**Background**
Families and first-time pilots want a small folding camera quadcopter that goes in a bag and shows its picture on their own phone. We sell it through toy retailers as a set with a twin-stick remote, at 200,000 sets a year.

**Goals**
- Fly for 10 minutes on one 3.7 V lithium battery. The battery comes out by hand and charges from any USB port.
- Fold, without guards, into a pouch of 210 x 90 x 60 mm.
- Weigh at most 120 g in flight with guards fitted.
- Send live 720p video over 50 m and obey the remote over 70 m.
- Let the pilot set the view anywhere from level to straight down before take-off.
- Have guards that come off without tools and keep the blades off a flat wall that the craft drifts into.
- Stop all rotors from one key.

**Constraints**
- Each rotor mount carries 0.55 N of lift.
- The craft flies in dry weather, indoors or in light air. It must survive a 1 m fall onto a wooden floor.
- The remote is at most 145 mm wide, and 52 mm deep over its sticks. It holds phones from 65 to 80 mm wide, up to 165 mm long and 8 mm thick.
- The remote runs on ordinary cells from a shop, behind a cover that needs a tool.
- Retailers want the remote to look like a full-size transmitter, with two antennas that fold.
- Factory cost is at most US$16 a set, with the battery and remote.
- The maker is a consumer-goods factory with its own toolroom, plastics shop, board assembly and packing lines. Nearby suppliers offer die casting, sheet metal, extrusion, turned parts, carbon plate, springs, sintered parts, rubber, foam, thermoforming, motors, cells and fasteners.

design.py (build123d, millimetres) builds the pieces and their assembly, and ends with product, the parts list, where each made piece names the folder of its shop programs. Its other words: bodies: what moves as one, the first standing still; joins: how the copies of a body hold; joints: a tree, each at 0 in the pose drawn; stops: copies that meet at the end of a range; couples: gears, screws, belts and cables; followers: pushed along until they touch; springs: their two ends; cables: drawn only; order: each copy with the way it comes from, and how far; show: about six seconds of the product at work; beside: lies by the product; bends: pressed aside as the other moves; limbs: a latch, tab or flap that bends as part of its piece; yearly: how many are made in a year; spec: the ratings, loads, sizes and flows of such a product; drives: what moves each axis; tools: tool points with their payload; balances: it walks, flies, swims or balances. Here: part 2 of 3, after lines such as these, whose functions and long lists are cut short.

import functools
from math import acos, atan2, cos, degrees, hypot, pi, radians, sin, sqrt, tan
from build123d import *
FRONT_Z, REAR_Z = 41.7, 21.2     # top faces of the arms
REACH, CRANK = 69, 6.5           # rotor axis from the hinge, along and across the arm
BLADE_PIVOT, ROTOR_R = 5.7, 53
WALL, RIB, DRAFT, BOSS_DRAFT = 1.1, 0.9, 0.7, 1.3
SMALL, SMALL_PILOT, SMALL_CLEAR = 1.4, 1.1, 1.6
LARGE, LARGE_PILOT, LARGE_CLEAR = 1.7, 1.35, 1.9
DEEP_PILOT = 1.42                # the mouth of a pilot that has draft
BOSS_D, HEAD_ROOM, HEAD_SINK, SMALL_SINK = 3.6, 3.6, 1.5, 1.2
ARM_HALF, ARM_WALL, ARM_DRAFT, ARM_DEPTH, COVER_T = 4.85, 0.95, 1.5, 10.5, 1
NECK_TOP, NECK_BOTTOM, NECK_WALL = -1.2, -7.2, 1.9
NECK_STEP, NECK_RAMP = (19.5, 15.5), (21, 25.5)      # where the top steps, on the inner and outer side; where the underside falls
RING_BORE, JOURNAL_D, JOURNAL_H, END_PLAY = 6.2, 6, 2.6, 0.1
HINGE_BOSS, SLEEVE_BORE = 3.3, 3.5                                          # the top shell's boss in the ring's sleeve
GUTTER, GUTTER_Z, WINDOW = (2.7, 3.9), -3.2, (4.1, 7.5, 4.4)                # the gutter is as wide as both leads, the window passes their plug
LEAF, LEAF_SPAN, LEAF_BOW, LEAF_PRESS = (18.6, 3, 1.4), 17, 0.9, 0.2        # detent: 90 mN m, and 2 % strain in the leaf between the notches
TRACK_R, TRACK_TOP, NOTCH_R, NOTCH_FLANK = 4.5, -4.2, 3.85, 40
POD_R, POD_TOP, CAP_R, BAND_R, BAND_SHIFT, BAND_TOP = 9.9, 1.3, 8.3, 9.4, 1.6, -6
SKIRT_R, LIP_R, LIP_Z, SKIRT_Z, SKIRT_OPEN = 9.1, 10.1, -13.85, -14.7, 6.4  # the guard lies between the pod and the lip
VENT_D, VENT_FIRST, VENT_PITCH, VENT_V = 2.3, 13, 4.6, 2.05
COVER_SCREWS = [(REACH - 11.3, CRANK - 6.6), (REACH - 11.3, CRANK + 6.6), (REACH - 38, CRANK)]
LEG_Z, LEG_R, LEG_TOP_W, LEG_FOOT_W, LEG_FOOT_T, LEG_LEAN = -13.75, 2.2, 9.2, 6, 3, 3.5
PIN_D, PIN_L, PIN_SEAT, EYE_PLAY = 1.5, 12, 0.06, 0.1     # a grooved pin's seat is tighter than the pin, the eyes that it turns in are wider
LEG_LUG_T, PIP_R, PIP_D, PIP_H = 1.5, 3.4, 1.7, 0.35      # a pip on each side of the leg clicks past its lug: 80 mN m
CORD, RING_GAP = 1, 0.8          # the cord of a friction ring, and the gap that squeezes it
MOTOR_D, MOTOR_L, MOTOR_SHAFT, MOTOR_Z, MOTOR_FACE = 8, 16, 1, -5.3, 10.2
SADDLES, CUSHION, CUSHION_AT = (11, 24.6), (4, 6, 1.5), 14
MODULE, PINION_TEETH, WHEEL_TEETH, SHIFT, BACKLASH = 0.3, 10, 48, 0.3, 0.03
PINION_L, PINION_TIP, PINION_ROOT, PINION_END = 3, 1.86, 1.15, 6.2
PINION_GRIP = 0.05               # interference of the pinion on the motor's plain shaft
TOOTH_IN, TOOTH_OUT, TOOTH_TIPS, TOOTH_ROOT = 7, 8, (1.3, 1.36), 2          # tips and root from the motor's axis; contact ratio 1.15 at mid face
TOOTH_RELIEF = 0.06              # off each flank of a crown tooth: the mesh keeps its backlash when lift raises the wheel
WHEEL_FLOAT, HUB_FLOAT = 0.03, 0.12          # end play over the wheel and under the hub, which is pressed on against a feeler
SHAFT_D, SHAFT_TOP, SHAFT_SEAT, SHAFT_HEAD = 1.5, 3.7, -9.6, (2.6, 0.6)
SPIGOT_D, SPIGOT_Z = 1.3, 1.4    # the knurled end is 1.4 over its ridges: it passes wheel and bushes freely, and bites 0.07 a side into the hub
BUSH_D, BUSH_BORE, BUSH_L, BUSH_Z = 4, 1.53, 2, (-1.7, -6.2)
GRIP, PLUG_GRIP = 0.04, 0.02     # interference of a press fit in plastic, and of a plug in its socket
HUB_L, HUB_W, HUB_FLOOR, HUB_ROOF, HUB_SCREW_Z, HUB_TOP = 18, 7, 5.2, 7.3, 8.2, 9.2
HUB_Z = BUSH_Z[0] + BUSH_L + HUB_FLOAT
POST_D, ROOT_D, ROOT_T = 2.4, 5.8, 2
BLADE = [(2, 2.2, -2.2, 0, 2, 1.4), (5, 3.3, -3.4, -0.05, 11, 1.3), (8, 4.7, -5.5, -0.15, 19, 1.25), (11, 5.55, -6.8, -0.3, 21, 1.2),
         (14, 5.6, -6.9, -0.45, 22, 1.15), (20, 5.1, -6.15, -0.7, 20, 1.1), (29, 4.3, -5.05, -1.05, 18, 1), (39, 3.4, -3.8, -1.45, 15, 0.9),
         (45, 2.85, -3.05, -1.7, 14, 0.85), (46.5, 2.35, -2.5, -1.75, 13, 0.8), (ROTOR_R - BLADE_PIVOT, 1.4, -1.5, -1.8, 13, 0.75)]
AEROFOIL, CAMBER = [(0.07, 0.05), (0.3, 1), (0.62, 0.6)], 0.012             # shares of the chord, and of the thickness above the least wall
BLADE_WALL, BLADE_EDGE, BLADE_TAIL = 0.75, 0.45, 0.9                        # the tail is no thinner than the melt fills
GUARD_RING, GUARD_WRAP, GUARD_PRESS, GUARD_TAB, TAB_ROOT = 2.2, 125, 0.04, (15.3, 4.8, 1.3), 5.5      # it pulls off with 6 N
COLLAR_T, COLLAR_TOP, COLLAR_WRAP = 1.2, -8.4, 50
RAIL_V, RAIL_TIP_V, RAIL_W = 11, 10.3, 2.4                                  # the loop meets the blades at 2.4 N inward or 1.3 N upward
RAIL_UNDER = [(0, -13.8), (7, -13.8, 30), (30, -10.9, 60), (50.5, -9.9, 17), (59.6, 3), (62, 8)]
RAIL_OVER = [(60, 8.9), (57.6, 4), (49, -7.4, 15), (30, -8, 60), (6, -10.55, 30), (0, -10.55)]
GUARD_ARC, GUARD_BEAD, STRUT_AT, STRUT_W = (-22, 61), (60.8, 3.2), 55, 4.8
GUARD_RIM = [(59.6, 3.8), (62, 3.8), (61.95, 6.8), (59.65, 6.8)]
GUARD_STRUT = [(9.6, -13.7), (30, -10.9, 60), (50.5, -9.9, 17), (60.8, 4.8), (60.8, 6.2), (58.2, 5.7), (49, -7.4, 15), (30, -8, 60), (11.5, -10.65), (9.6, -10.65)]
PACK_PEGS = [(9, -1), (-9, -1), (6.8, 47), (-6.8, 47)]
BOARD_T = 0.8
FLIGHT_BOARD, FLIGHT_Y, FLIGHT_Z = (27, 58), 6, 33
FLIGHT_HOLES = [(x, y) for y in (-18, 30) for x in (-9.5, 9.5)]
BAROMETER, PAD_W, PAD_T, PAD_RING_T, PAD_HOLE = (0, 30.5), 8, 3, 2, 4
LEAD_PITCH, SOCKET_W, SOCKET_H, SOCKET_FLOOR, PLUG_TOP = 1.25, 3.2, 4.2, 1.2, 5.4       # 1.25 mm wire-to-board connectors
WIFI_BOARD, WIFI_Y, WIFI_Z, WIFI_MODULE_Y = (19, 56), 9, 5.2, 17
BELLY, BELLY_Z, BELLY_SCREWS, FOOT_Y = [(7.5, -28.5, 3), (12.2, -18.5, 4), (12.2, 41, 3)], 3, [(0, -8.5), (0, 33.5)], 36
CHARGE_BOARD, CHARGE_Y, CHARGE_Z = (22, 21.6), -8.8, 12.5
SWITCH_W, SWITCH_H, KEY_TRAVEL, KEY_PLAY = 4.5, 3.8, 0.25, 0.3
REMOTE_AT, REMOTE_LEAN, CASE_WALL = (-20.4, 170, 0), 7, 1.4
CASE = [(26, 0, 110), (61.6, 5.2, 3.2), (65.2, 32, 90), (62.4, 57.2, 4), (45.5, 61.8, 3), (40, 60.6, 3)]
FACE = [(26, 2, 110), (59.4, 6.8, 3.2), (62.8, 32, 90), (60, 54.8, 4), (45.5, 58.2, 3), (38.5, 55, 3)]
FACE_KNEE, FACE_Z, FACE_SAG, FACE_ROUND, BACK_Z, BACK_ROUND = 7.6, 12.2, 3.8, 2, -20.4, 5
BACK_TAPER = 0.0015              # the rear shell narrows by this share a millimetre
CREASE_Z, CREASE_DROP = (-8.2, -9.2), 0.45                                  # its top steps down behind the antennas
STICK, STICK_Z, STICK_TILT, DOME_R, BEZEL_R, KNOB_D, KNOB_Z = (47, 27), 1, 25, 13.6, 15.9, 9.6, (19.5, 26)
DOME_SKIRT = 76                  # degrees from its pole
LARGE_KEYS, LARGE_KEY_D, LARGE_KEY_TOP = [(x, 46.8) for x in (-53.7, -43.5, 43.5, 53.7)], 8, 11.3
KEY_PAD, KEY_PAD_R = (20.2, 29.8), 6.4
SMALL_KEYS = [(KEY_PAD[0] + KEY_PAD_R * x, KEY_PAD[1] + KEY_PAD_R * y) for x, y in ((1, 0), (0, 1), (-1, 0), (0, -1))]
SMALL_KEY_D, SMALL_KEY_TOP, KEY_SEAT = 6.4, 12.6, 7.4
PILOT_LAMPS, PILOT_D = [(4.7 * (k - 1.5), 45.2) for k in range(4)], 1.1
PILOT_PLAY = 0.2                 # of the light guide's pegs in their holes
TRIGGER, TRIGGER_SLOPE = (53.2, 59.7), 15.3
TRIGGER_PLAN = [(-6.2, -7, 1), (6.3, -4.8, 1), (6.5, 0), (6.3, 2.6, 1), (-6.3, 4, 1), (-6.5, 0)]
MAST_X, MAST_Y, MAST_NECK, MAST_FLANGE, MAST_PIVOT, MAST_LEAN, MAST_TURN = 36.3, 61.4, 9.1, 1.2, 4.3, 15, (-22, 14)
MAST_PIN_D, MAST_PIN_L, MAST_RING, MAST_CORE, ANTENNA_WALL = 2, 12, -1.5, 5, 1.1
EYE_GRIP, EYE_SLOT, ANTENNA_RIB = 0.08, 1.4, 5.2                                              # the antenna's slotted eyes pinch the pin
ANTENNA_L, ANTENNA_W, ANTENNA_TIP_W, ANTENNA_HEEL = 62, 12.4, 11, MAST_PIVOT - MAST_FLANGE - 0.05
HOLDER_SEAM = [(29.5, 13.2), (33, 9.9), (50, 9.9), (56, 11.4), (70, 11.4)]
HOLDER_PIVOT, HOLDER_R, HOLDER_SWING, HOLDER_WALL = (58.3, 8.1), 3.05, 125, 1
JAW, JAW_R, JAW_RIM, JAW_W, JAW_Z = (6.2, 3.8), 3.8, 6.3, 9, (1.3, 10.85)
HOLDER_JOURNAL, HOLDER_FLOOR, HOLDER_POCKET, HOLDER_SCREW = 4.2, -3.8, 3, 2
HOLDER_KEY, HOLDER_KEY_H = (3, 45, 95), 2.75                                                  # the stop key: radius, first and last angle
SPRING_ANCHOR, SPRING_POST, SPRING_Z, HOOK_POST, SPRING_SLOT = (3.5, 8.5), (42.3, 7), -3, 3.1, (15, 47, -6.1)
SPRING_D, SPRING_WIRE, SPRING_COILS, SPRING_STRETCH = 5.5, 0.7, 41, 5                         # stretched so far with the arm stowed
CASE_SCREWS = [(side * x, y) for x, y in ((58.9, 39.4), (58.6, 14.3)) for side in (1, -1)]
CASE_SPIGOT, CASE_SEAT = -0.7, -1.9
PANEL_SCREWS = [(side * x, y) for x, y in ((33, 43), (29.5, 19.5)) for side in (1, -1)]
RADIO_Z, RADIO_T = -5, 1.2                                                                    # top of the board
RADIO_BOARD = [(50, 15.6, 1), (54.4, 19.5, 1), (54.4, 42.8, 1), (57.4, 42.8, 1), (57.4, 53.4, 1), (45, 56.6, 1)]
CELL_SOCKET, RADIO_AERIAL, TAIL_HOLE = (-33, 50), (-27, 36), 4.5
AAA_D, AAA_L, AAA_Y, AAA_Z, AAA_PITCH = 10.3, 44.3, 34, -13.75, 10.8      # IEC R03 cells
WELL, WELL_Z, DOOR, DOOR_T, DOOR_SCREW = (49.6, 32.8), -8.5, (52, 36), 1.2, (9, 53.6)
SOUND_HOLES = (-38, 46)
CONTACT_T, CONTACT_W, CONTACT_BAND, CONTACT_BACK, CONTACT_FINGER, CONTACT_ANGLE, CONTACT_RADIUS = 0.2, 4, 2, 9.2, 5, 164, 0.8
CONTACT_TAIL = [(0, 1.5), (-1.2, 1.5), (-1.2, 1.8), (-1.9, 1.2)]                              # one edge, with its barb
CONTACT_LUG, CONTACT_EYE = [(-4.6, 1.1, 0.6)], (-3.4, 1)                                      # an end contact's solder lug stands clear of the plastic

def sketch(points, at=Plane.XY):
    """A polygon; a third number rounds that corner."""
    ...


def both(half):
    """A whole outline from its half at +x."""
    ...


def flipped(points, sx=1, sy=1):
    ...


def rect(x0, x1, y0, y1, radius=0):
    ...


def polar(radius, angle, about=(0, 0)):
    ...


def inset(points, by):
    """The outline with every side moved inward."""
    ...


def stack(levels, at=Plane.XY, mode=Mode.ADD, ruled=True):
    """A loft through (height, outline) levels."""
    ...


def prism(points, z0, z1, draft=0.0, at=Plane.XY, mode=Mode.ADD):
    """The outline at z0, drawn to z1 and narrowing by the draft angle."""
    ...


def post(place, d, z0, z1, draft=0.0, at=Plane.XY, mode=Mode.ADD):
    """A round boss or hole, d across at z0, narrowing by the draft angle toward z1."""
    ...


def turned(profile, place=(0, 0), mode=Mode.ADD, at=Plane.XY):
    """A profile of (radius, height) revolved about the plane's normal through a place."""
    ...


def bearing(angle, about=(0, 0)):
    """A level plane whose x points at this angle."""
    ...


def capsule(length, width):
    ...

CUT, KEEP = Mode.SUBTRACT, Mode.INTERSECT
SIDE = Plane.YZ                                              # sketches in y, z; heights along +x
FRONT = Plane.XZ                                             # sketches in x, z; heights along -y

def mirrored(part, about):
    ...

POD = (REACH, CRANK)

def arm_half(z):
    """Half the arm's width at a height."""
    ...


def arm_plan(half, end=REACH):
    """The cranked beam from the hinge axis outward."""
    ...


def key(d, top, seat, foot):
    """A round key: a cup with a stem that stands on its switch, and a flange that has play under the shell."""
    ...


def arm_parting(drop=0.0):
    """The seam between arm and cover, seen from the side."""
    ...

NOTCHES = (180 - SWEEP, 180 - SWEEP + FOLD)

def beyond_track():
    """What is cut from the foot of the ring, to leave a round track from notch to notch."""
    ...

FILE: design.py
@functools.cache
def make_arm():
    """The arm that folds clockwise."""
    low, half = -ARM_DEPTH, arm_half(-ARM_DEPTH)
    u, v = POD
    with BuildPart() as arm:
        prism(arm_plan(half), low, 0, ARM_DRAFT)
        post((0, 0), 2 * half - 0.02, low, 0, ARM_DRAFT)
        step = [(-8, -8), (NECK_STEP[0] + 3.8, -8), (NECK_STEP[1] - 1.4, CRANK + 8), (-8, CRANK + 8)]
        prism(step, NECK_TOP, 1, -45, mode=CUT)
        prism(arm_parting() + [(110, -20), (-40, -20)], -30, 30, at=FRONT, mode=CUT)
        post((0, 0), 2 * arm_half(NECK_BOTTOM + COVER_T) - 0.04, NECK_BOTTOM, NECK_BOTTOM + COVER_T)
        # Pod, with its band, ribs and screw bosses
        turned([(0, low), (POD_R, low), (POD_R - 0.3, 0.3, 0.6), (CAP_R, 0.3), (CAP_R - 0.1, POD_TOP, 0.4), (0, POD_TOP)], POD)
        post((u + BAND_SHIFT, v), 2 * BAND_R, low, BAND_TOP, ARM_DRAFT)
        for angle in (-35, 35):
            post(polar(POD_R - 0.5, angle, POD), 2.4, BAND_TOP - 0.5, -2, ARM_DRAFT)
        prism(rect(u - 10.6, u - 7, v - 5.9, v + 5.9), low, -0.3, ARM_DRAFT)
        for x, y in COVER_SCREWS[:2]:
            post((x, y), 3.3, low, -4.3, ARM_DRAFT)
            prism(rect(x - 1, x + 2.6, min(y, v), max(y, v)), low, -4.6, ARM_DRAFT)
        # The channel and the gear room
        prism(rect(NECK_STEP[0] + 2, u - MOTOR_FACE + 0.05, v - half + ARM_WALL, v + half - ARM_WALL), low, -1, ARM_DRAFT, mode=CUT)
        with BuildPart(mode=Mode.PRIVATE) as way:
            prism(arm_plan(half - NECK_WALL, NECK_STEP[0] + 4), low, NECK_TOP - 1, ARM_DRAFT)
            prism(rect(-8, WINDOW[0], -8, 8), 0, low, 0.5, bearing(45), CUT)
        add(way.part, mode=CUT)
        turned([(3.2, low), (POD_R - 1, low), (POD_R - 1.3, -0.7), (CAP_R - 1, -0.7), (CAP_R - 1.05, 0.3),
                (4.7, 0.3), (4.65, -0.7), (3.2, -0.7), (3.05, BUSH_Z[1]), (0, BUSH_Z[1]), (0, low)], POD, CUT)
        prism(rect(u - MOTOR_FACE - 1, u - 7, v - 2.2, v + 2.2), low, MOTOR_Z + 2.2, DRAFT, mode=CUT)
        for place in SADDLES:
            prism(rect(u - place - RIB / 2, u - place + RIB / 2, v - 4.2, v + 4.2), -0.5, MOTOR_Z)
        post((v, MOTOR_Z), MOTOR_D - GRIP, u - MOTOR_FACE - MOTOR_L, u - MOTOR_FACE, at=SIDE, mode=CUT)
        back = u - MOTOR_FACE - MOTOR_L - 0.1
        prism(rect(back - RIB, back, v - 4.2, v + 4.2), -0.5, MOTOR_Z + 2)
        post(COVER_SCREWS[2], 3.1, low + SMALL_SINK, -0.5, -DRAFT)
        for place in COVER_SCREWS:
            post(place, SMALL_PILOT, low, low + 4.8, mode=CUT)
        # Seats of the bushes, each with a shoulder and a lead-in; the hub and the wheel shut them in
        r = (BUSH_D - GRIP) / 2
        turned([(0, 2), (3.7, 2), (3.7, BUSH_Z[0] + BUSH_L), (r + 0.3, BUSH_Z[0] + BUSH_L), (r, BUSH_Z[0] + BUSH_L - 0.3), (r, BUSH_Z[0]),
                (1.3, BUSH_Z[0]), (1.3, BUSH_Z[1] + BUSH_L), (r, BUSH_Z[1] + BUSH_L), (r, BUSH_Z[1] + 0.3), (r + 0.3, BUSH_Z[1]), (0, BUSH_Z[1])], POD, CUT)
        with Locations((u - VENT_FIRST - VENT_PITCH, v, -0.5)):
            with GridLocations(VENT_PITCH, 2 * VENT_V, 3, 2):
                Cylinder(VENT_D / 2, 1.2, mode=CUT)
        post((u - 6, v), 1, POD_TOP + 0.1, POD_TOP - 0.2, 30, mode=CUT)
        # The notch for the guard's tab, and the recess in the band above it
        half = GUARD_TAB[1] / 2 + 0.1
        prism(rect(u + 7.5, u + 13, v - half, v + half), low, low + GUARD_TAB[2] + 0.1, mode=CUT)
        prism(rect(u + POD_R + 0.05, u + 13, v - half, v + half), low + GUARD_TAB[2], BAND_TOP + 0.5, -DRAFT, mode=CUT)
        # Ring: the journal's bore, the sleeve that keeps the leads from boss and screw, and their gutter and window
        r, s, ceiling = RING_BORE / 2, SLEEVE_BORE / 2, NECK_BOTTOM + JOURNAL_H + END_PLAY
        turned([(0, NECK_BOTTOM), (r + 0.3, NECK_BOTTOM), (r, NECK_BOTTOM + 0.3), (r, ceiling), (s, ceiling), (s + 0.07, NECK_TOP - 0.3),
                (s + 0.37, NECK_TOP), (0, NECK_TOP)], mode=CUT)
        turned([(GUTTER[0], GUTTER_Z), (GUTTER[1], GUTTER_Z), (GUTTER[1], NECK_TOP), (GUTTER[0], NECK_TOP)], mode=CUT)
        _, end, wide = WINDOW
        prism(rect(GUTTER[0] + 0.3, end, -wide / 2, wide / 2), GUTTER_Z, NECK_TOP + 0.1, at=bearing(45), mode=CUT)
        # The detent's track and its two notches; the ring above them keeps the leaf down
        prism(beyond_track(), NECK_BOTTOM - 1, TRACK_TOP, mode=CUT)
        for angle in NOTCHES:
            rise = NOTCH_R + 1.5 * tan(radians(NOTCH_FLANK))
            prism([(NOTCH_R, 0), (rise, -1.5), (rise, 1.5)], NECK_BOTTOM - 1, TRACK_TOP, at=bearing(angle), mode=CUT)
    return arm.part


def make_mirrored_arm():
    return mirrored(make_arm(), Plane.XZ)


@functools.cache
def make_rear_cover():
    """Closes the clockwise arm from below; its skirt takes the guard."""
    low, half = -ARM_DEPTH, arm_half(-ARM_DEPTH)
    u, v = POD
    with BuildPart() as cover:
        stack([(NECK_BOTTOM + COVER_T, arm_plan(arm_half(NECK_BOTTOM + COVER_T))), (low - COVER_T, arm_plan(half - 0.16))])
        prism(arm_parting() + arm_parting(COVER_T)[::-1], -30, 30, at=FRONT, mode=KEEP)
        post((0, 0), 2 * half + 0.1, low, 0, mode=CUT)
        prism(rect(-8, 3.4, -8, 8), low, 0, at=bearing(45), mode=CUT)
        turned([(0, low), (SKIRT_R - 0.05, low), (SKIRT_R, LIP_Z), (LIP_R - 0.2, LIP_Z), (LIP_R, LIP_Z - 0.2), (LIP_R - 0.05, SKIRT_Z),
                (SKIRT_R - 1, SKIRT_Z), (SKIRT_R - 1.06, low - COVER_T), (0, low - COVER_T)], POD)
        prism(rect(u - 12, u - SKIRT_OPEN, v - 9, v + 9), low - COVER_T, SKIRT_Z - 1, -DRAFT, mode=CUT)
        for x, y in COVER_SCREWS[:2]:
            post((x, y), 4.9, low, low - 2.6)
            post((x, y), 2.8, low - COVER_T, low - 3, mode=CUT)
        post(COVER_SCREWS[2], 4.9, low, low + SMALL_SINK)
        post(COVER_SCREWS[2], 2.8, low - COVER_T + SMALL_SINK, low - 2, mode=CUT)
        for place in COVER_SCREWS:
            post(place, SMALL_CLEAR, low + 2, low - 2, mode=CUT)
        for place in SADDLES:                                  # they clamp the motor, and locate the cover in the channel
            prism(rect(u - place - 0.6, u - place + 0.6, v - 4, v + 4), low, MOTOR_Z - 2.7)
        post((v, MOTOR_Z), MOTOR_D - GRIP, u - MOTOR_FACE - MOTOR_L, u - MOTOR_FACE, at=SIDE, mode=CUT)
    return cover.part


def make_mirrored_rear_cover():
    return mirrored(make_rear_cover(), Plane.XZ)


@functools.cache
def make_front_cover():
    u, v = POD
    # The leg's pip rests against one edge of the lug's finger when the leg is down, and against the other when it is folded
    near, far, foot = u - PIP_D / 2, u - PIP_R + PIP_D / 2, LEG_Z - PIP_R - 0.7
    lug = [(far - 0.06, -ARM_DEPTH - 0.5), (far + 0.03, foot, 0.4), (near - 0.03, foot, 0.4), (near, LEG_Z - LEG_R), (u + LEG_R, LEG_Z - LEG_R, LEG_R - 0.1),
           (u + LEG_R + 0.05, -ARM_DEPTH - 0.5)]
    with BuildPart() as cover:
        add(make_rear_cover())
        for side in (1, -1):                                   # lugs of the leg's hinge
            with BuildPart(mode=Mode.PRIVATE) as ear:
                prism(lug, -v - side * 4, -v - side * 8, at=FRONT)
                inner, outer = LEG_TOP_W / 2, LEG_TOP_W / 2 + LEG_LUG_T + 0.1
                prism([(v + side * inner, -10), (v + side * outer, -10), (v + side * (outer - 0.1), -19), (v + side * (inner + 0.1), -19)], u - 4, u + 4, at=SIDE, mode=KEEP)
            add(ear.part)
            prism(rect(u - 1.2, u + 1.2, v + side * 7.5, v + side * 11), LEG_Z + 1.2, SKIRT_Z - 1, mode=CUT)
        post((u, LEG_Z), PIN_D + EYE_PLAY, -v - 7.5, -v + 7.5, at=FRONT, mode=CUT)
    return cover.part


def make_mirrored_front_cover():
    return mirrored(make_front_cover(), Plane.XZ)


def make_leg():
    """About its pin, which lies along y; it hangs along -z, and is hollow toward -x."""
    length, lean = FRONT_Z + LEG_Z, tan(radians(LEG_LEAN))
    inner = length * lean - LEG_R
    side = [(LEG_R, LEG_R), (-LEG_R - LEG_R * lean, LEG_R, LEG_R - 0.1), (inner, -length, 0.6), (inner + LEG_FOOT_T, -length + 0.05, 0.8), (LEG_R + 0.1, -3)]
    plan = both([(LEG_FOOT_W / 2, -length - 1), (LEG_TOP_W / 2, -PIP_R - 1.4, 5), (LEG_TOP_W / 2, LEG_R + 1)])
    with BuildPart() as leg:
        prism(side, -6, 6, at=FRONT)
        prism(plan, -LEG_R - 0.3, 3, DRAFT, SIDE, KEEP)
        prism(both([(LEG_FOOT_W / 2 - 1, -length + 1.2, 0.5), (LEG_TOP_W / 2 - 1.25, -3, 0.5)]), -3, 1.25, DRAFT, SIDE, CUT)
        for way in (1, -1):                                    # the pips, and the pin's seat with its lead-in
            face, r = way * LEG_TOP_W / 2, (PIN_D - PIN_SEAT) / 2
            turned([(0, face - way * 0.1), (PIP_D / 2 + 0.1, face - way * 0.1), (PIP_D / 2 - 0.45, face + way * PIP_H), (0, face + way * PIP_H)], (0, -PIP_R), at=FRONT)
            turned([(0, 0), (r, 0), (r, face - way * 0.3), (r + 0.3, face), (0, face)], at=FRONT, mode=CUT)
    return leg.part


def make_detent_leaf():
    """About the hinge axis: a bowed spring with a V nose, which is drawn LEAF_PRESS into its notch."""
    (length, high, thick), apex = LEAF, LEAF_PRESS - NOTCH_R
    spread = 1.5 / tan(radians(NOTCH_FLANK))
    with BuildPart() as leaf:
        with BuildSketch():
            with BuildLine():
                face, back = (ThreePointArc((x + LEAF_BOW, -length / 2), (x, 0), (x + LEAF_BOW, length / 2)) for x in (-TRACK_R, -TRACK_R - thick))
                Line(face @ 0, back @ 0)
                Line(face @ 1, back @ 1)
            make_face()
        extrude(amount=high)
        prism([(apex - 1.5, -spread), (apex, 0, 0.3), (apex - 1.5, spread)], 0, high)
        prism([(0.05 - TRACK_R, high), (2 - TRACK_R, high), (2 - TRACK_R, high - 2)], -2, 2, at=FRONT, mode=CUT)        # the ring's lead-in
    return leaf.part


# ---- Rotor drive

def cushion_plan():
    return rect(-CUSHION[0] / 2, CUSHION[0] / 2, -CUSHION[1] / 2, CUSHION[1] / 2, 1)


def make_motor_cushion():
    """Squeezed by a fifth between cover and motor, it keeps the motor up in its saddles."""
    with BuildPart() as cushion:
        prism(cushion_plan(), 0, CUSHION[2])
    return cushion.part


def make_motor():
    """Coreless can: the front face at z = 0, the shaft toward +z."""
    with BuildPart() as can:
        turned([(0, -MOTOR_L), (MOTOR_D / 2, -MOTOR_L, 0.2), (MOTOR_D / 2, 0, 0.5), (MOTOR_SHAFT / 2 + 0.02, 0), (MOTOR_SHAFT / 2 + 0.02, -1.5),
                (3.4, -1.5), (3.4, -13.5), (MOTOR_SHAFT / 2 + 0.02, -13.5), (MOTOR_SHAFT / 2 + 0.02, -15), (0, -15)])
    return can.part


def make_motor_rotor():
    r = MOTOR_SHAFT / 2
    with BuildPart() as rotor:
        turned([(0, -14.9), (r, -14.9), (r, -13.4), (3.2, -13.4), (3.2, -1.6), (r, -1.6), (r, MOTOR_FACE - PINION_END), (0, MOTOR_FACE - PINION_END)])
    return rotor.part


PRESSURE = radians(20)
BASE_R = MODULE * PINION_TEETH / 2 * cos(PRESSURE)


def half_tooth(radius):
    """Half the angle that a pinion tooth fills at a radius, in radians."""
    angle = acos(min(BASE_R / radius, 1))
    pitch = (pi / 2 + 2 * SHIFT * tan(PRESSURE) - BACKLASH / MODULE) / PINION_TEETH
    return pitch + tan(PRESSURE) - PRESSURE - tan(angle) + angle


def make_pinion():
    flank = [BASE_R + (PINION_TIP - BASE_R) * share for share in (0, 0.4, 1)]
    with BuildPart() as pinion:
        with BuildSketch():
            with BuildLine():
                for k in range(PINION_TEETH):
                    middle, following = 360 * k / PINION_TEETH, 360 * (k + 1) / PINION_TEETH
                    rising, falling = ([polar(r, middle + way * degrees(half_tooth(r))) for r in flank] for way in (-1, 1))
                    root = degrees(half_tooth(BASE_R))
                    ThreePointArc(*rising)
                    Line(rising[-1], falling[-1])
                    ThreePointArc(*falling)
                    Polyline(falling[0], polar(PINION_ROOT, middle + root), polar(PINION_ROOT, following - root), polar(BASE_R, following - root))
            make_face()
            Circle((MOTOR_SHAFT - PINION_GRIP) / 2, mode=CUT)
        extrude(amount=PINION_L)
    return pinion.part


def crown_section(radius):
    """A crown tooth at one radius: the rack tooth that rolls with the pinion there."""
    rolling = radius * PINION_TEETH / WHEEL_TEETH
    slope = tan(acos(BASE_R / rolling))
    half = pi * radius / WHEEL_TEETH - rolling * half_tooth(rolling) - TOOTH_RELIEF
    tip = TOOTH_TIPS[radius > TOOTH_IN]
    return both([(half + (depth - rolling) * slope, MOTOR_Z - depth) for depth in (TOOTH_ROOT + 0.02, tip)])


def make_crown_wheel():
    top, r, thrust = MOTOR_Z - TOOTH_ROOT, (SHAFT_D - GRIP) / 2, BUSH_Z[1] - WHEEL_FLOAT
    with BuildPart() as tooth:
        stack([(radius, crown_section(radius)) for radius in (TOOTH_IN, TOOTH_OUT)], SIDE)
    with BuildPart() as wheel:
        turned([(r, SHAFT_SEAT + 0.2), (r + 0.2, SHAFT_SEAT), (1.9, SHAFT_SEAT), (1.9, top - 1.2), (TOOTH_OUT + 0.2, top - 1.2), (TOOTH_OUT + 0.2, top),
                (TOOTH_IN - 0.2, top), (TOOTH_IN - 0.5, top - 0.3), (1.7, top - 0.3), (1.7, thrust), (r, thrust)])
        with PolarLocations(0, WHEEL_TEETH):
            add(tooth.part)
    return wheel.part


def shaft_side():
    """From under the head to the tip."""
    r, end = SHAFT_D / 2, SPIGOT_D / 2
    return [(r, SHAFT_SEAT), (r, SPIGOT_Z - 0.2), (end, SPIGOT_Z), (end, SHAFT_TOP - 0.15), (end - 0.15, SHAFT_TOP), (0, SHAFT_TOP)]


def make_rotor_shaft():
    head, thick = SHAFT_HEAD
    with BuildPart() as shaft:
        turned([(0, SHAFT_SEAT - thick), (head / 2, SHAFT_SEAT - thick, 0.2), (head / 2, SHAFT_SEAT), *shaft_side()])
    return shaft.part


def make_bush():
    with BuildPart() as bush:
        post((0, 0), BUSH_D, 0, BUSH_L)
        post((0, 0), BUSH_BORE, 0, BUSH_L, mode=CUT)
    return bush.part


# ---- Rotor and guard

def make_hub():
    with BuildPart() as hub:
        prism(capsule(HUB_L, HUB_W), HUB_FLOOR - 1.2, HUB_FLOOR)
        post((0, 0), 4, HUB_Z, HUB_FLOOR - 1.2)
        post((0, 0), 4.2, HUB_FLOOR, HUB_ROOF)
        for side in (1, -1):
            post((side * BLADE_PIVOT, 0), POST_D, HUB_FLOOR, HUB_ROOF)
            post((side * BLADE_PIVOT, 0), 1.2, HUB_ROOF, HUB_ROOF + 0.5)
        r, end, deep = (SHAFT_D - GRIP) / 2, (SPIGOT_D - GRIP) / 2, SHAFT_TOP + 0.1
        turned([(0, HUB_Z), (r + 0.2, HUB_Z), (r, HUB_Z + 0.2), (r, SPIGOT_Z - 0.1), (end, SPIGOT_Z + 0.1), (end, deep),
                (SMALL_PILOT / 2, deep), (SMALL_PILOT / 2, HUB_ROOF), (0, HUB_ROOF)], mode=CUT)
    return hub.part


def make_hub_plate():
    floor = HUB_ROOF + 1.2
    with BuildPart() as plate:
        prism(capsule(HUB_L, HUB_W), HUB_ROOF, HUB_TOP)
        fillet(plate.faces().sort_by(Axis.Z)[-1].edges(), 0.3)
        prism(capsule(HUB_L - 2, HUB_W - 2), floor, HUB_TOP, mode=CUT)
        prism(rect(-HUB_L / 2 + 0.5, HUB_L / 2 - 0.5, -0.4, 0.4), floor, HUB_TOP)
        for x in (-BLADE_PIVOT + 0.4, 0, BLADE_PIVOT - 0.4):
            prism(rect(x - 0.4, x + 0.4, -HUB_W / 2 + 0.5, HUB_W / 2 - 0.5), floor, HUB_TOP)
        post((0, 0), 4.4, floor, HUB_TOP)
        post((0, 0), 2.9, HUB_SCREW_Z, HUB_TOP, mode=CUT)
        post((0, 0), SMALL_CLEAR, HUB_ROOF, HUB_TOP, mode=CUT)
        for side in (1, -1):
            post((side * BLADE_PIVOT, 0), 1.3, HUB_ROOF, HUB_ROOF + 0.6, mode=CUT)
    return plate.part


def mean_line(station, y):
    """The height of the blade's twisted, cambered middle."""
    _, _, _, z, pitch, _ = station
    return z + y * tan(radians(pitch)) - CAMBER * y * y * min(pitch / 15, 1)


def blade_section(station):
    """An aerofoil with a round nose and a thin tail, each ending in a land that the mould can fill."""
    x, leading, trailing, _, _, thick = station
    shares = [*AEROFOIL, (max(1 - BLADE_TAIL / (leading - trailing), 0.84), 0)]
    depths = [(0, BLADE_EDGE), *((along, BLADE_WALL + share * (thick - BLADE_WALL)) for along, share in shares), (1, BLADE_EDGE)]
    places = [(leading + (trailing - leading) * along, depth) for along, depth in depths]
    with BuildSketch(SIDE.offset(x)) as section:
        with BuildLine():
            top, bottom = (add(Edge.make_spline([(y, mean_line(station, y) + face * depth / 2) for y, depth in places],
                                                parameters=[0, 0.13, 0.35, 0.62, 0.88, 1])).edge() for face in (1, -1))
            Line(top @ 0, bottom @ 0)
            Line(top @ 1, bottom @ 1)
        make_face()
    return section.sketch


@functools.cache
def make_blade():
    """The blade that turns anticlockwise: its pivot at the origin, its tip toward +x."""
    with BuildPart() as blade:
        for stations in (BLADE[:5], BLADE[4:-2], BLADE[-3:]):   # shank, straight taper and round tip
            loft([blade_section(station) for station in stations])
        post((0, 0), ROOT_D, -ROOT_T / 2, ROOT_T / 2)
        prism([(0.5, -2.7), (4.5, -2.3, 4), (9.5, 0, 0.9), (4.5, 2.3, 4), (0.5, 2.7)], -ROOT_T / 2, ROOT_T / 2)
        post((0, 0), POST_D + 0.2, -ROOT_T, ROOT_T, mode=CUT)
    return blade.part


def make_mirrored_blade():
    return mirrored(make_blade(), Plane.XZ)


@functools.cache
def make_guard():
    """The guard of an arm that folds clockwise."""
    low, (tab_r, tab_w, tab_t) = -ARM_DEPTH, GUARD_TAB
    inner, bottom, top = SKIRT_R - GUARD_PRESS, RAIL_UNDER[0][1], RAIL_OVER[-1][1]
    tip, band = RAIL_UNDER[-1][0], (BAND_SHIFT, 0)
    with BuildPart() as loop:
        prism(RAIL_UNDER + RAIL_OVER, -12, 12, at=FRONT)
        outside = [(-1, RAIL_V), (tip - 4.6, RAIL_TIP_V), (tip + 0.5, RAIL_TIP_V - 4.4)]
        prism(flipped(outside, 1, -1) + outside[::-1], bottom - 1, 10, 1, mode=KEEP)
        window = [(-3, RAIL_V - RAIL_W), (tip - 6.2, RAIL_TIP_V - RAIL_W - 0.5), (tip - 3.6, RAIL_TIP_V - 5.4)]
        prism(flipped(window, 1, -1) + window[::-1], bottom - 1, 10, -1, mode=CUT)
    with BuildPart() as collar:                                # it rises round the pod's band
        post(band, 2 * (BAND_R + COLLAR_T + 0.15), bottom, COLLAR_TOP, 1)
        post(band, 2 * (BAND_R + 0.1), top, COLLAR_TOP, mode=CUT)
        prism([(0, 0), polar(25, -COLLAR_WRAP), polar(25, COLLAR_WRAP)], bottom, 0, 1, mode=KEEP)
    with BuildPart() as strut:
        prism(GUARD_STRUT, -4, 4, at=FRONT)
        prism(rect(9, 62, -STRUT_W / 2, STRUT_W / 2), bottom - 1, 10, 1, mode=KEEP)
    with BuildPart() as rim:                                   # a bead rounds off each end
        turned(GUARD_RIM)
        prism([(0, 0), polar(100, GUARD_ARC[0]), polar(100, GUARD_ARC[1])], 0, 10, 1, mode=KEEP)
        for angle in GUARD_ARC:
            post(polar(GUARD_BEAD[0], angle), GUARD_BEAD[1], GUARD_RIM[0][1], GUARD_RIM[-1][1], DRAFT)
    with BuildPart() as guard:
        post((0, 0), 2 * (inner + GUARD_RING), bottom, top, 1)
        prism([(0, 0), polar(20, GUARD_WRAP + 9), (-20, 0), polar(20, -GUARD_WRAP - 9)], bottom, 0, -1, mode=CUT)
        add([loop.part, collar.part, Rot(0, 0, STRUT_AT) * strut.part, rim.part])
        prism(rect(SKIRT_R - 1, BAND_SHIFT + BAND_R + 0.5, -tab_w / 2, tab_w / 2), top - 1, low + 0.03)
        post((0, 0), 2 * inner, bottom, low + 0.03, DRAFT, mode=CUT)
        horn, grip = polar(inner, GUARD_WRAP)                  # the horns open out from here, as the lead-in
        prism([(horn, grip), (horn - 4, grip + 0.6), (horn - 4, -grip - 0.6), (horn, -grip)], bottom, 0, DRAFT, mode=CUT)
        prism(rect(TAB_ROOT, tab_r, -tab_w / 2, tab_w / 2, 0.6), low + 0.03, low + tab_t)
    return guard.part


def make_mirrored_guard():
    return mirrored(make_guard(), Plane.XZ)


# ---- Boards, bare: each has its underside at z = 0 and keeps its place in plan

def board(outline, holes, d, thickness=BOARD_T):
    with BuildPart() as part:
        prism(outline, 0, thickness)
        for place in holes:
            post(place, d, 0, thickness, mode=CUT)
    return part.part


def board_plan(size, y):
    return rect(-size[0] / 2, size[0] / 2, y - size[1] / 2, y + size[1] / 2, 1)


def make_flight_board():
    return board(board_plan(FLIGHT_BOARD, FLIGHT_Y), FLIGHT_HOLES, SMALL_CLEAR)


def make_wifi_board():
    return board(board_plan(WIFI_BOARD, WIFI_Y), BELLY_SCREWS, LARGE_CLEAR)


def make_battery_board():
    return board(board_plan(CHARGE_BOARD, CHARGE_Y), PACK_PEGS[:2], 1.8)


def make_remote_board():
    with BuildPart() as part:
        add(board(both(RADIO_BOARD), PANEL_SCREWS, LARGE_CLEAR, RADIO_T))
        for place in lug_holes():
            post(place, TAIL_HOLE, 0, RADIO_T, mode=CUT)
    return part.part


def pad_plan():
    return rect(-PAD_W / 2, PAD_W / 2, -PAD_W / 2, PAD_W / 2, 1)


def make_barometer_ring():
    """Taped on both faces, round the sensor, whose port it leaves open."""
    with BuildPart() as ring:
        prism(pad_plan(), 0, PAD_RING_T)
        post((0, 0), PAD_HOLE, 0, PAD_RING_T, mode=CUT)
    return ring.part


def make_barometer_pad():
    """Bare open-cell foam over the ring: it passes air, and keeps off gusts and light."""
    with BuildPart() as pad:
        prism(pad_plan(), 0, PAD_T)
    return pad.part


# ---- Remote

@functools.cache
def front_skin(wall=0.0):
    """The front shell and the holder arms as one body; with a wall, the room in it."""
    case, face = inset(both(CASE), wall), inset(both(FACE), wall * 1.1)
    with BuildPart() as body:
        stack([(-bool(wall), case), (FACE_KNEE - wall / 3, inset(case, 0.5)), (FACE_Z + 0.3 - wall / 3, face)])
        with BuildSketch(FRONT.offset(5)):
            with BuildLine():
                edge = FACE_Z - wall - FACE_SAG
                ThreePointArc((-70, edge), (0, FACE_Z - wall), (70, edge))
                Polyline((70, edge), (70, -5), (-70, -5), (-70, edge))
            make_face()
        extrude(amount=-75, mode=KEEP)
        if not wall:
            fillet(max(body.faces(), key=lambda f: f.normal_at().Z * f.area).edges(), FACE_ROUND)
    return body.part


@functools.cache
def rear_skin(wall=0.0):
    """The rear shell's body: its walls lean in so far that the remote stands on the lower one."""
    lean, r = radians(REMOTE_LEAN), BACK_ROUND - wall
    knee = BACK_Z + wall + r * (1 - sin(lean))
    start = wall - knee * tan(lean)

    def level(z, by):
        drop = CREASE_DROP * (z <= CREASE_Z[1])
        return z, [(p[0] * (1 + BACK_TAPER * z), p[1] - drop * (q[1] > TRIGGER[1]), q[2]) for p, q in zip(inset(both(CASE), by), both(CASE))]

    turns = [lean + (radians(80) - lean) * k / 4 for k in range(5)]
    with BuildPart() as body:
        stack([level(z, wall - z * tan(lean)) for z in (bool(wall), *CREASE_Z, knee)])
        stack([level(knee - r * (1 - sin(lean)) * (sin(a) - sin(lean)) / (sin(turns[-1]) - sin(lean)), start + r * (cos(lean) - cos(a))) for a in turns], ruled=False)
    return body.part


def above_holder(lift=0.0):
    return both([(x, y + lift) for x, y in HOLDER_SEAM] + [(70, 80)])


def trigger_plane(side):
    """On the sloping top corner: x along the slope toward +x on both sides, the normal pointing out of the case."""
    a = radians(TRIGGER_SLOPE)
    return Plane((side * TRIGGER[0], TRIGGER[1], 0), (cos(a), -side * sin(a), 0), (side * sin(a), cos(a), 0))


def mast_plane(side):
    return Plane((side * MAST_X, MAST_Y, 0), (1, 0, 0), (0, 1, 0))


def mast_collars():
    for side in (1, -1):
        turned([(0, -2.6), (7.9, -2.6), (7.9, -0.2, 0.3), (0, 0.1)], at=mast_plane(side))


def top_openings(mode=CUT):
    """The antennas' holes and the shoulder keys' windows, half in each shell."""
    for side in (1, -1):
        post((0, 0), MAST_NECK, -4, 1, at=mast_plane(side), mode=mode)
        prism(inset(flipped(TRIGGER_PLAN, side), -0.25), -3, 3, at=trigger_plane(side), mode=mode)

def make_remote_front():
    with BuildPart() as room:
        add(front_skin(CASE_WALL))
        prism(above_holder(CASE_WALL), -1, 14, 1, mode=KEEP)
    with BuildPart() as fittings:
        for place in CASE_SCREWS:
            post(place, BOSS_D + 0.2, 0, FACE_Z, -BOSS_DRAFT)
        for place in LARGE_KEYS:
            post(place, LARGE_KEY_D + 2.8, KEY_SEAT, FACE_Z, -1)
        for place in SMALL_KEYS:
            post(place, SMALL_KEY_D + 3.1, KEY_SEAT, FACE_Z, -1)
        post(KEY_PAD, 9.5, KEY_SEAT, FACE_Z)
        post(KEY_PAD, 3.4, KEY_SEAT, FACE_Z, 1, mode=CUT)
        for side in (1, -1):                                   # a ledge under each shoulder key's front edge keeps it from rocking
            ledge = TRIGGER_FLANGE - KEY_PLAY
            prism([(-3, -5.5), (3, -5.5), (3.1, -FACE_Z), (-3.1, -FACE_Z)], ledge - 1, ledge, at=trigger_plane(side))
        add(front_skin(CASE_WALL / 2), mode=KEEP)
    with BuildPart() as shell:
        add(front_skin())
        mast_collars()
        prism(above_holder(), -1, 14, 1, mode=KEEP)
        add(room.part, mode=CUT)
        add(fittings.part)
        for side in (1, -1):                                   # bezel round each stick, with a ball socket for its dome
            centre = (side * STICK[0], STICK[1])
            turned([(0, 7.7), (BEZEL_R, 7.7), (BEZEL_R, 10.2), (BEZEL_R - 0.8, 11.9, 0.8), (0, 11.9)], centre)
            turned([(0, 6), (13.2, 6), (11.5, 9), (11.5, 9.7), (12.7, 11.3), (13.3, 11.3), (13.35, 10.8), (13.85, 10.8), (14, 14), (0, 14)], centre, CUT)
        top_openings()
        prism(rect(-80, 80, -10, 80), -20, 0, mode=CUT)
        with BuildPart():
            for place in CASE_SCREWS:                          # spigots that locate the rear shell
                r = BOSS_D / 2
                turned([(0, 0.1), (r, 0.1), (r, CASE_SPIGOT + 0.3), (r - 0.3, CASE_SPIGOT), (0, CASE_SPIGOT)], place)
            for place in PANEL_SCREWS:
                post(place, BOSS_D - 0.1, RADIO_Z, FACE_Z - 1.6, -DRAFT)
                post(place, DEEP_PILOT, RADIO_Z, RADIO_Z + 6, DRAFT, mode=CUT)
        with BuildPart(mode=CUT):
            for place in CASE_SCREWS:
                post(place, DEEP_PILOT, CASE_SPIGOT, 5.5, DRAFT)
            for places, d in ((LARGE_KEYS, LARGE_KEY_D), (SMALL_KEYS, SMALL_KEY_D)):
                for place in places:
                    post(place, d + 0.4, KEY_SEAT - 1, FACE_Z + 1, -DRAFT)
            for place in PILOT_LAMPS:
                post(place, PILOT_D, FACE_Z - 3, FACE_Z + 1)
    return shell.part


def make_light_guide():
    """Four fingers that carry the lamps' light from the board to the holes in the face"""
    top, end = FACE_Z - CASE_WALL - 0.06, PILOT_LAMPS[-1][0] + 1.8
    with BuildPart() as guide:
        prism(rect(-end, end, top - 2.6, top - 1), -0.8, 0.8, at=FRONT)
        for x, _ in PILOT_LAMPS:
            prism(rect(x - 0.9, x + 0.9, RADIO_Z + 1.5, top), -0.8, 0.8, at=FRONT)
            post((x, 0), PILOT_D - PILOT_PLAY, top, FACE_Z - 0.1)
    return guide.part


def contact_tails():
    """Where each cell contact's tail goes through the floor of the well: its end of the well, and y."""
    return [(1, AAA_Y + AAA_PITCH), (-1, AAA_Y - AAA_PITCH), (-1, AAA_Y + AAA_PITCH / 2), (1, AAA_Y - AAA_PITCH / 2)]


def lug_holes():
    """The board is open over the end contacts' solder lugs."""
    return [(end * WELL[0] / 2, y) for end, y in contact_tails()[:2]]


def spring_slot(margin=0.0):
    """Where a holder arm's post and spring swing out through the rear shell's lower wall; its outer end lies along their path."""
    x0, x1, _ = SPRING_SLOT
    return [(x0 + margin, -2), (x1 + 2.2 - margin, -2), (x1 - 0.7 - margin, 6), (x0 + margin, 6)]


def hook_post(place, root, way):
    """A post for a spring's hook: it tapers from its root, and ends in a bead."""
    r, neck = HOOK_POST / 2, HOOK_POST / 2 - 0.22
    turned([(0, root), (r, root), (neck, SPRING_Z - way * 0.3), (neck, SPRING_Z + way * 0.35), (r, SPRING_Z + way * 0.6),
            (r, SPRING_Z + way * 0.9), (r - 0.5, SPRING_Z + way * 1.6), (0, SPRING_Z + way * 1.6)], place)


def sector(radius, start, end, about):
    return [about, *(polar(radius, start + (end - start) * k / 6, about) for k in range(7))]


def tab_slot():
    """The door's tab hooks under the back wall here."""
    prism(rect(-3.2, 3.2, AAA_Y - DOOR[1] / 2 - 1.2, AAA_Y - WELL[1] / 2 + 0.5), BACK_Z + DOOR_T, WELL_Z + 2, -DRAFT)


def make_remote_rear():
    well = rect(-WELL[0] / 2, WELL[0] / 2, AAA_Y - WELL[1] / 2, AAA_Y + WELL[1] / 2)
    with BuildPart() as fittings:
        prism(inset(well, -1.2), WELL_Z + 1.1, BACK_Z, -1)
        prism(rect(-DOOR[0] / 2 - 1.2, DOOR[0] / 2 + 1.2, HOLDER_SEAM[0][1] + 0.5, DOOR_SCREW[1] + 4), BACK_Z + DOOR_T + 1.1, BACK_Z)
        post(DOOR_SCREW, BOSS_D + 1, BACK_Z + 7.5, BACK_Z, -1)
        for place in CASE_SCREWS:
            post(place, HEAD_ROOM + 2.2, 0, BACK_Z, -DRAFT)
        for side in (1, -1):
            post((side * HOLDER_PIVOT[0], HOLDER_PIVOT[1]), 2 * HOLDER_POCKET + 2.6, 0, BACK_Z, -DRAFT)
            post((side * SPRING_ANCHOR[0], SPRING_ANCHOR[1]), HOOK_POST, SPRING_Z - 2.4, BACK_Z, -0.5)
        prism(rect(-SPRING_ANCHOR[0], SPRING_ANCHOR[0], SPRING_ANCHOR[1] - RIB / 2, SPRING_ANCHOR[1] + RIB / 2), SPRING_Z - 2.4, BACK_Z, -0.5)
        # A wall that closes the case behind the holder arms, set back beside the springs
        line = [(x, max(y, SPRING_POST[1] + SPRING_D / 2 + 0.65)) for x, y in HOLDER_SEAM[:-1]] + [(HOLDER_PIVOT[0], HOLDER_SEAM[-1][1])]
        prism(both(line + [(x + 0.6 * (x < 40), y + 1.1) for x, y in line[::-1]]), 0, BACK_Z, -0.5)
        add(rear_skin(CASE_WALL / 2), mode=KEEP)
    with BuildPart() as shell:
        add(rear_skin())
        mast_collars()
        add(rear_skin(CASE_WALL), mode=CUT)
        add(fittings.part)
        for side in (1, -1):
            hook_post((side * SPRING_ANCHOR[0], SPRING_ANCHOR[1]), SPRING_Z - 2.4, 1)
            prism(flipped(spring_slot(), side), SPRING_SLOT[2], 1, -DRAFT, mode=CUT)
        top_openings()
        prism(rect(-80, 80, -10, 80), 0, 20, mode=CUT)
        prism(well, WELL_Z, BACK_Z - 1, -DRAFT, mode=CUT)
        prism(inset(door_plan(), -0.15), BACK_Z - 1, BACK_Z + DOOR_T, mode=CUT)
        for y in (AAA_Y - AAA_PITCH / 2, AAA_Y + AAA_PITCH / 2):                  # ribs between the cells
            prism(rect(-15, 15, y - 0.6, y + 0.6), WELL_Z + 0.3, WELL_Z - 2.5)
        with BuildPart(mode=CUT):
            for end, y in contact_tails():
                prism(flipped(rect(WELL[0] / 2 - 1, WELL[0] / 2, y - CONTACT_TAIL[0][1], y + CONTACT_TAIL[0][1]), end), WELL_Z - 1, WELL_Z + 2)
            tab_slot()
            with Locations((*SOUND_HOLES, BACK_Z + CASE_WALL / 2)):
                with GridLocations(3, 3, 3, 3):
                    Cylinder(0.75, 2 * CASE_WALL)
            post(DOOR_SCREW, LARGE_PILOT, BACK_Z, BACK_Z + 6.5)
            for x, y in CASE_SCREWS:
                post((x, y), BOSS_D + 0.15, CASE_SPIGOT, 1)
                post((x, y), HEAD_ROOM, CASE_SEAT, BACK_Z - 1, -0.5)
                prism(rect(x, x * 1.2, y - 1.7, y + 1.7), -14 if y > AAA_Y else -10, BACK_Z - 1, -DRAFT)
                post((x, y), LARGE_CLEAR, CASE_SEAT - 1, 1)
            for side in (1, -1):                                   # socket of a holder arm, with room for its key to swing
                x, y = HOLDER_PIVOT
                r = HOLDER_POCKET
                post((side * x, y), HOLDER_JOURNAL + 0.2, HOLDER_FLOOR - 1, 1)
                prism(flipped(sector(HOLDER_KEY[0] + 0.3, HOLDER_KEY[1], HOLDER_KEY[2] + HOLDER_SWING, HOLDER_PIVOT), side), -HOLDER_KEY_H - 0.05, 1)
                prism(flipped([(x - r, y - 8), (x + 8, y - 8), (x + 8, y + r), (x - r, y + r, r)], side), HOLDER_FLOOR, BACK_Z - 1, -DRAFT)
    return shell.part


def door_plan():
    (x, y), half, top = DOOR_SCREW, DOOR[0] / 2, AAA_Y + DOOR[1] / 2
    return [(-half, top - DOOR[1], 1), (half, top - DOOR[1], 1), (half, top, 1), (x + 2.4, top), (x + 2.4, y + 1.9, 1.8), (x - 2.4, y + 1.9, 1.8), (x - 2.4, top), (-half, top, 1)]


def make_battery_door():
    low, inner = AAA_Y - DOOR[1] / 2, BACK_Z + DOOR_T
    with BuildPart() as door:
        prism(door_plan(), BACK_Z, inner)
        prism(rect(-3, 3, low - 1, low + 1.5), inner, inner + 1.1)
        turned([(0, BACK_Z), (0.95 * LARGE, BACK_Z), (LARGE_CLEAR / 2, BACK_Z + 0.95 * LARGE - LARGE_CLEAR / 2), (LARGE_CLEAR / 2, inner), (0, inner)], DOOR_SCREW, CUT)
        for k in range(3):                                     # thumb grooves
            prism(rect(-13, -7, low + DOOR[1] - 3 - 2 * k, low + DOOR[1] - 2 - 2 * k), BACK_Z, BACK_Z + 0.25, mode=CUT)
    return door.part


def contact(fingers, lug=False):
    """A cell contact: a band with a barbed tail toward -x, and fingers that rise along the well's wall and fold back toward the cells."""
    half, t, bend, a = max(fingers) + CONTACT_W / 2, CONTACT_T, CONTACT_RADIUS, radians(CONTACT_ANGLE)
    with BuildPart() as part:
        prism(rect(0, CONTACT_BAND, -half, half), 0, t)
        tail = CONTACT_TAIL + CONTACT_LUG * lug
        prism(tail + flipped(tail[::-1], 1, -1), 0, t)
        if lug:
            post((CONTACT_EYE[0], 0), CONTACT_EYE[1], 0, t, mode=CUT)
        for y in fingers:
            with BuildSketch(FRONT.offset(-y)):
                with BuildLine():
                    outer = CenterArc((CONTACT_BACK, bend + t), bend + t, -90, CONTACT_ANGLE)
                    inner = CenterArc((CONTACT_BACK, bend + t), bend, -90, CONTACT_ANGLE)
                    along = Vector(cos(a), sin(a)) * CONTACT_FINGER
                    Polyline(outer @ 1, outer @ 1 + along, inner @ 1 + along, inner @ 1)
                    Polyline(inner @ 0, (CONTACT_BAND, t), (CONTACT_BAND, 0), outer @ 0)
                make_face()
            extrude(amount=CONTACT_W / 2, both=True)
    return part.part


def make_end_contact():
    return contact([0], lug=True)


def make_link_contact():
    return contact([-AAA_PITCH / 2, AAA_PITCH / 2])


def make_large_key():
    return key(LARGE_KEY_D, LARGE_KEY_TOP, KEY_SEAT, RADIO_Z + SWITCH_H)


def make_small_key():
    return key(SMALL_KEY_D, SMALL_KEY_TOP, KEY_SEAT, RADIO_Z + SWITCH_H)


TRIGGER_STEM, TRIGGER_FLANGE, TRIGGER_FOOT = -RADIO_Z - SWITCH_W / 2, -3.2, -4


@functools.cache
def make_shoulder_key():
    """The right one; z points out of the case, and y toward the back."""
    with BuildPart() as part:
        prism(TRIGGER_PLAN, -2.3, 0.9, 1.5)
        chamfer(part.faces().sort_by(Axis.Z)[-1].edges(), 0.4)
        prism(inset(TRIGGER_PLAN, 1.4), 0.7, 1, mode=CUT)
        prism(inset(TRIGGER_PLAN, -0.8), TRIGGER_FLANGE, -2.3)
        prism(inset(TRIGGER_PLAN, 1.1), TRIGGER_FLANGE, -0.4, 1, mode=CUT)
        post((0, TRIGGER_STEM - 0.7), 2, TRIGGER_FOOT, -0.2, -1)
    return part.part


def make_mirrored_shoulder_key():
    return mirrored(make_shoulder_key(), Plane.YZ)


def make_stick_dome():
    """About the stick's pivot; the bezel keeps it on its lever."""
    top = KNOB_Z[1] - STICK_Z - 3
    with BuildPart() as dome:
        with BuildSketch(FRONT):
            Circle(DOME_R)
            Circle(DOME_R - 1.1, mode=CUT)
            add(sketch(rect(0, 20, DOME_R * cos(radians(DOME_SKIRT)), 20)), mode=KEEP)
        revolve(axis=Axis.Z)
        turned([(0, 5.6), (2.25, 5.6), (2.4, DOME_R - 0.8), (2.2, KNOB_Z[0] - STICK_Z), (1.5, KNOB_Z[0] - STICK_Z), (1.5, top - 0.6), (1.2, top - 0.3), (0, top - 0.3)])
        post((0, 0), 2.4 - GRIP, 5.6, 11.5, mode=CUT)
        post((0, 0), 1.9, 11.5, 16, 2, mode=CUT)
    return dome.part


def make_stick_knob():
    low, top = (z - STICK_Z for z in KNOB_Z)
    r = KNOB_D / 2
    with BuildPart() as knob:
        turned([(1.55, low), (2.6, low), (r - 0.3, low + 1.4), (r - 0.45, top, 0.4), (3, top), (2.8, top - 2.2), (0, top - 2.2), (0, top - 3.2), (1.55, top - 3.2)])
        with BuildPart(mode=Mode.PRIVATE) as rib:
            post((r - 0.55, 0), 1.1, low + 1.4, top - 0.4, 1)
        with PolarLocations(0, 18):
            add(rib.part)
    return knob.part


KNUCKLE_HALF = ANTENNA_W / 2 - ANTENNA_WALL - 0.2


def make_antenna_base():
    """A spool between the two shells, with a groove for its friction ring and the knuckle on top; z is its axis."""
    r, root, flange = MAST_NECK / 2 - 0.1, MAST_NECK / 2 - RING_GAP, MAST_FLANGE
    groove = [(r, MAST_RING - 0.7), (root, MAST_RING - 0.65), (root, MAST_RING + 0.65), (r, MAST_RING + 0.7)]
    with BuildPart() as base:
        turned([(0, -3 - flange), (5.5, -2.9 - flange), (5.5, -3), (r, -2.95), *groove, (r, 0.03), (6.4, 0.06), (6.4, flange - 0.05), (0, flange + 0.05)])
        knuckle = [(-2.5, 0.3), (2.5, 0.3), (2.5, MAST_PIVOT + 2.5, 2.4), (-2.5, MAST_PIVOT + 2.5, 2.4)]
        for side in (1, -1):
            prism(knuckle, 0, side * KNUCKLE_HALF, 1, FRONT)
        post((0, 0), MAST_CORE, -3.1 - flange, -0.2, DRAFT, mode=CUT)
        post((0, MAST_PIVOT), MAST_PIN_D - PIN_SEAT, -8, 8, at=FRONT, mode=CUT)
    return base.part


def antenna_plan(wall, start, end):
    root, tip = ANTENNA_W / 2 - wall, ANTENNA_TIP_W / 2 - wall
    return [(start, -root), (18, -root), (end, -tip), (end, tip), (18, root), (start, root)]


def antenna_eye(side, end, mode=CUT):
    """An eye with its lead-in and its slot, from the channel outward."""
    r, face = (MAST_PIN_D - EYE_GRIP) / 2, ANTENNA_W / 2 - 0.04
    turned([(0, side * 4), (r, side * 4), (r, side * (face - 0.3)), (r + 0.35, side * (face + 0.05)), (r + 0.35, side * end), (0, side * end)], at=FRONT, mode=mode)
    prism(rect(-EYE_SLOT / 2, EYE_SLOT / 2, 0, 3.1, 0.3), side * 4, side * end, at=FRONT, mode=mode)


def make_antenna():
    """About its pin, which lies along y; it reaches along +x."""
    r, lean = ANTENNA_HEEL, radians(MAST_LEAN)
    heel = [((z * sin(lean) - r) / cos(lean), z) for z in (-r, 4.5)]         # this face lies on the base when it is raised
    side = [(*heel[0], r - 0.02), (12.5, -r), (18, 1.1), (ANTENNA_L - 1.5, 1.4), (ANTENNA_L, 4.5, 0.6), heel[1]]
    with BuildPart() as antenna:
        prism(side, -8, 8, at=FRONT)
        prism(antenna_plan(0, -5, ANTENNA_L + 1), -3.2, 4.6, DRAFT, mode=KEEP)
        prism(antenna_plan(ANTENNA_WALL, -6, ANTENNA_L - 2.6), -3.2, 3.4, DRAFT, mode=CUT)
        prism(rect(ANTENNA_RIB - 0.5, ANTENNA_RIB + 0.5, -ANTENNA_W / 2 + 0.6, ANTENNA_W / 2 - 0.6), -1.5, 3.8, -DRAFT)
        for side in (1, -1):
            antenna_eye(side, 8)
    return antenna.part


@functools.cache
def holder_channel():
    """The room in a holder arm for the jaw and a phone's edge; it opens toward the case, and past the tip"""
    def section(grow):
        end, low, high = HOLDER_PIVOT[0] - 2.9 + grow, JAW_Z[0] - grow, FACE_Z - HOLDER_WALL - 0.35 + grow
        return [(-2, low), (end, low), (end, high - FACE_SAG * (end / 70) ** 2), (end / 2, high, 550), (-2, high)]

    with BuildPart() as room:
        stack([(2, section(0)), (-25, section(0.3))], FRONT)
        add(front_skin(HOLDER_WALL), mode=KEEP)
        tip = JAW[0] - JAW_W / 2
        prism([(-3, -3), (tip, -3), (tip - 0.12, JAW[1] + 1), (-3, JAW[1] + 1)], 0, FACE_Z, mode=CUT)
    return room.part


@functools.cache
def make_holder_arm():
    """The right arm of the phone holder, where it lies when stowed."""
    x, y = HOLDER_PIVOT
    edge = [(a, b - 0.3) for a, b in HOLDER_SEAM[:-1]]
    plan = [(0.4, -2), (x - 5, -2), (x + HOLDER_R, y - 1.3, 3), (x + HOLDER_R, y + HOLDER_R, HOLDER_R - 0.1), *edge[::-1], (0.4, edge[0][1])]
    with BuildPart() as skirt:                                # it shuts the spring's slot
        add(rear_skin())
        prism(spring_slot(0.3), 0, SPRING_SLOT[2] + 0.2, DRAFT, mode=KEEP)
        prism(inset(both(CASE), 1.8), SPRING_SLOT[2], 0, 1, mode=CUT)
    with BuildPart() as arm:
        add(front_skin())
        prism(plan, 0, 14, DRAFT, mode=KEEP)
        add(holder_channel(), mode=CUT)
        add(skirt.part)
        # Journal, stop key and the spring's post
        r, end = HOLDER_JOURNAL / 2, HOLDER_FLOOR - END_PLAY
        turned([(0, 0.5), (r, 0.5), (r, end + 0.3), (r - 0.3, end), (0, end)], HOLDER_PIVOT)
        prism(sector(*HOLDER_KEY, HOLDER_PIVOT), -HOLDER_KEY_H, 0)
        post(HOLDER_PIVOT, 0.8 * HOLDER_SCREW + 0.08, end, 7.3, 0.5, mode=CUT)
        hook_post(SPRING_POST, 0, -1)
    return arm.part


def make_holder_jaw():
    """A soft V groove, curved so that it meets a phone's edge at every opening; it lies about x = 0"""
    (low, high), flank, y = JAW_Z, JAW_RIM - JAW_R, JAW[1]
    with BuildPart() as jaw:
        turned([(0, low), (JAW_RIM, low), (JAW_RIM, low + 0.5), (JAW_R, low + 0.5 + flank), (JAW_R, high - 0.5 - flank),
                (JAW_RIM, high - 0.5), (JAW_RIM, high), (0, high)], (0, y))
        prism(rect(-JAW_W / 2, JAW_W / 2, 0, y + 0.5), low, high)
        prism(rect(-JAW_W / 2, JAW_W / 2, 0, 12), low, high, mode=KEEP)
        add(front_skin(HOLDER_WALL), mode=KEEP)
    return jaw.part


SPRING_LEAN = degrees(atan2(SPRING_POST[1] - SPRING_ANCHOR[1], SPRING_POST[0] - SPRING_ANCHOR[0]))
SPRING_L = round(hypot(SPRING_POST[0] - SPRING_ANCHOR[0], SPRING_POST[1] - SPRING_ANCHOR[1]) - HOOK_POST, 1)


def make_holder_spring():
    """Extension spring, 0.54 N/mm."""
    with BuildPart() as spring:
        post((0, 0), SPRING_D, 0, SPRING_L)
        post((0, 0), SPRING_D - 2 * SPRING_WIRE, 0, SPRING_L, mode=CUT)
    return spring.part


def make_mirrored_holder_arm():
    return mirrored(make_holder_arm(), Plane.YZ)


# ---- Bought parts

def screw(d, length, countersunk=False, flange=0.0):
    """Thread-forming screw with a cross recess, and a pan head, with or without a flange, or a countersunk one."""
    r, high = 0.95 * d, 0 if countersunk else 0.83 * d
    rim = [(flange / 2, 0), (flange / 2, 0.25 * d), (r, 0.25 * d)] if flange else [(r, 0)]
    head = [(d / 2, d / 2 - r), (r, 0)] if countersunk else [(d / 2, 0), *rim, (r, 0.45 * d), (0.66 * d, high)]
    with BuildPart() as part:
        turned([(0, -length), (0.1 * d, -length), (d / 2, 0.8 * d - length), *head, (0, high)])
        for angle in (0, 90):
            prism(rect(-0.45 * d, 0.45 * d, -0.11 * d, 0.11 * d), high - 0.43 * d, high, at=bearing(angle), mode=CUT)
    return part.part


def pin(d, length):
    """ISO 8742 grooved pin. The three ridges that stand 0.05 proud on its middle third are left out"""
    with BuildPart() as part:
        post((0, 0), d, 0, length)
        chamfer(part.edges().filter_by(GeomType.CIRCLE), d / 10)
    return part.part


def o_ring(bore):
    with BuildPart() as ring:
        Torus((bore + CORD) / 2, CORD / 2)
    return ring.part


def lead_plan(poles, by=0.0):
    """The outline of a connector, whose pins stand in a row along y."""
    half = (LEAD_PITCH * poles + 1.75) / 2
    return rect(by - SOCKET_W / 2, SOCKET_W / 2 - by, by - half, half - by)
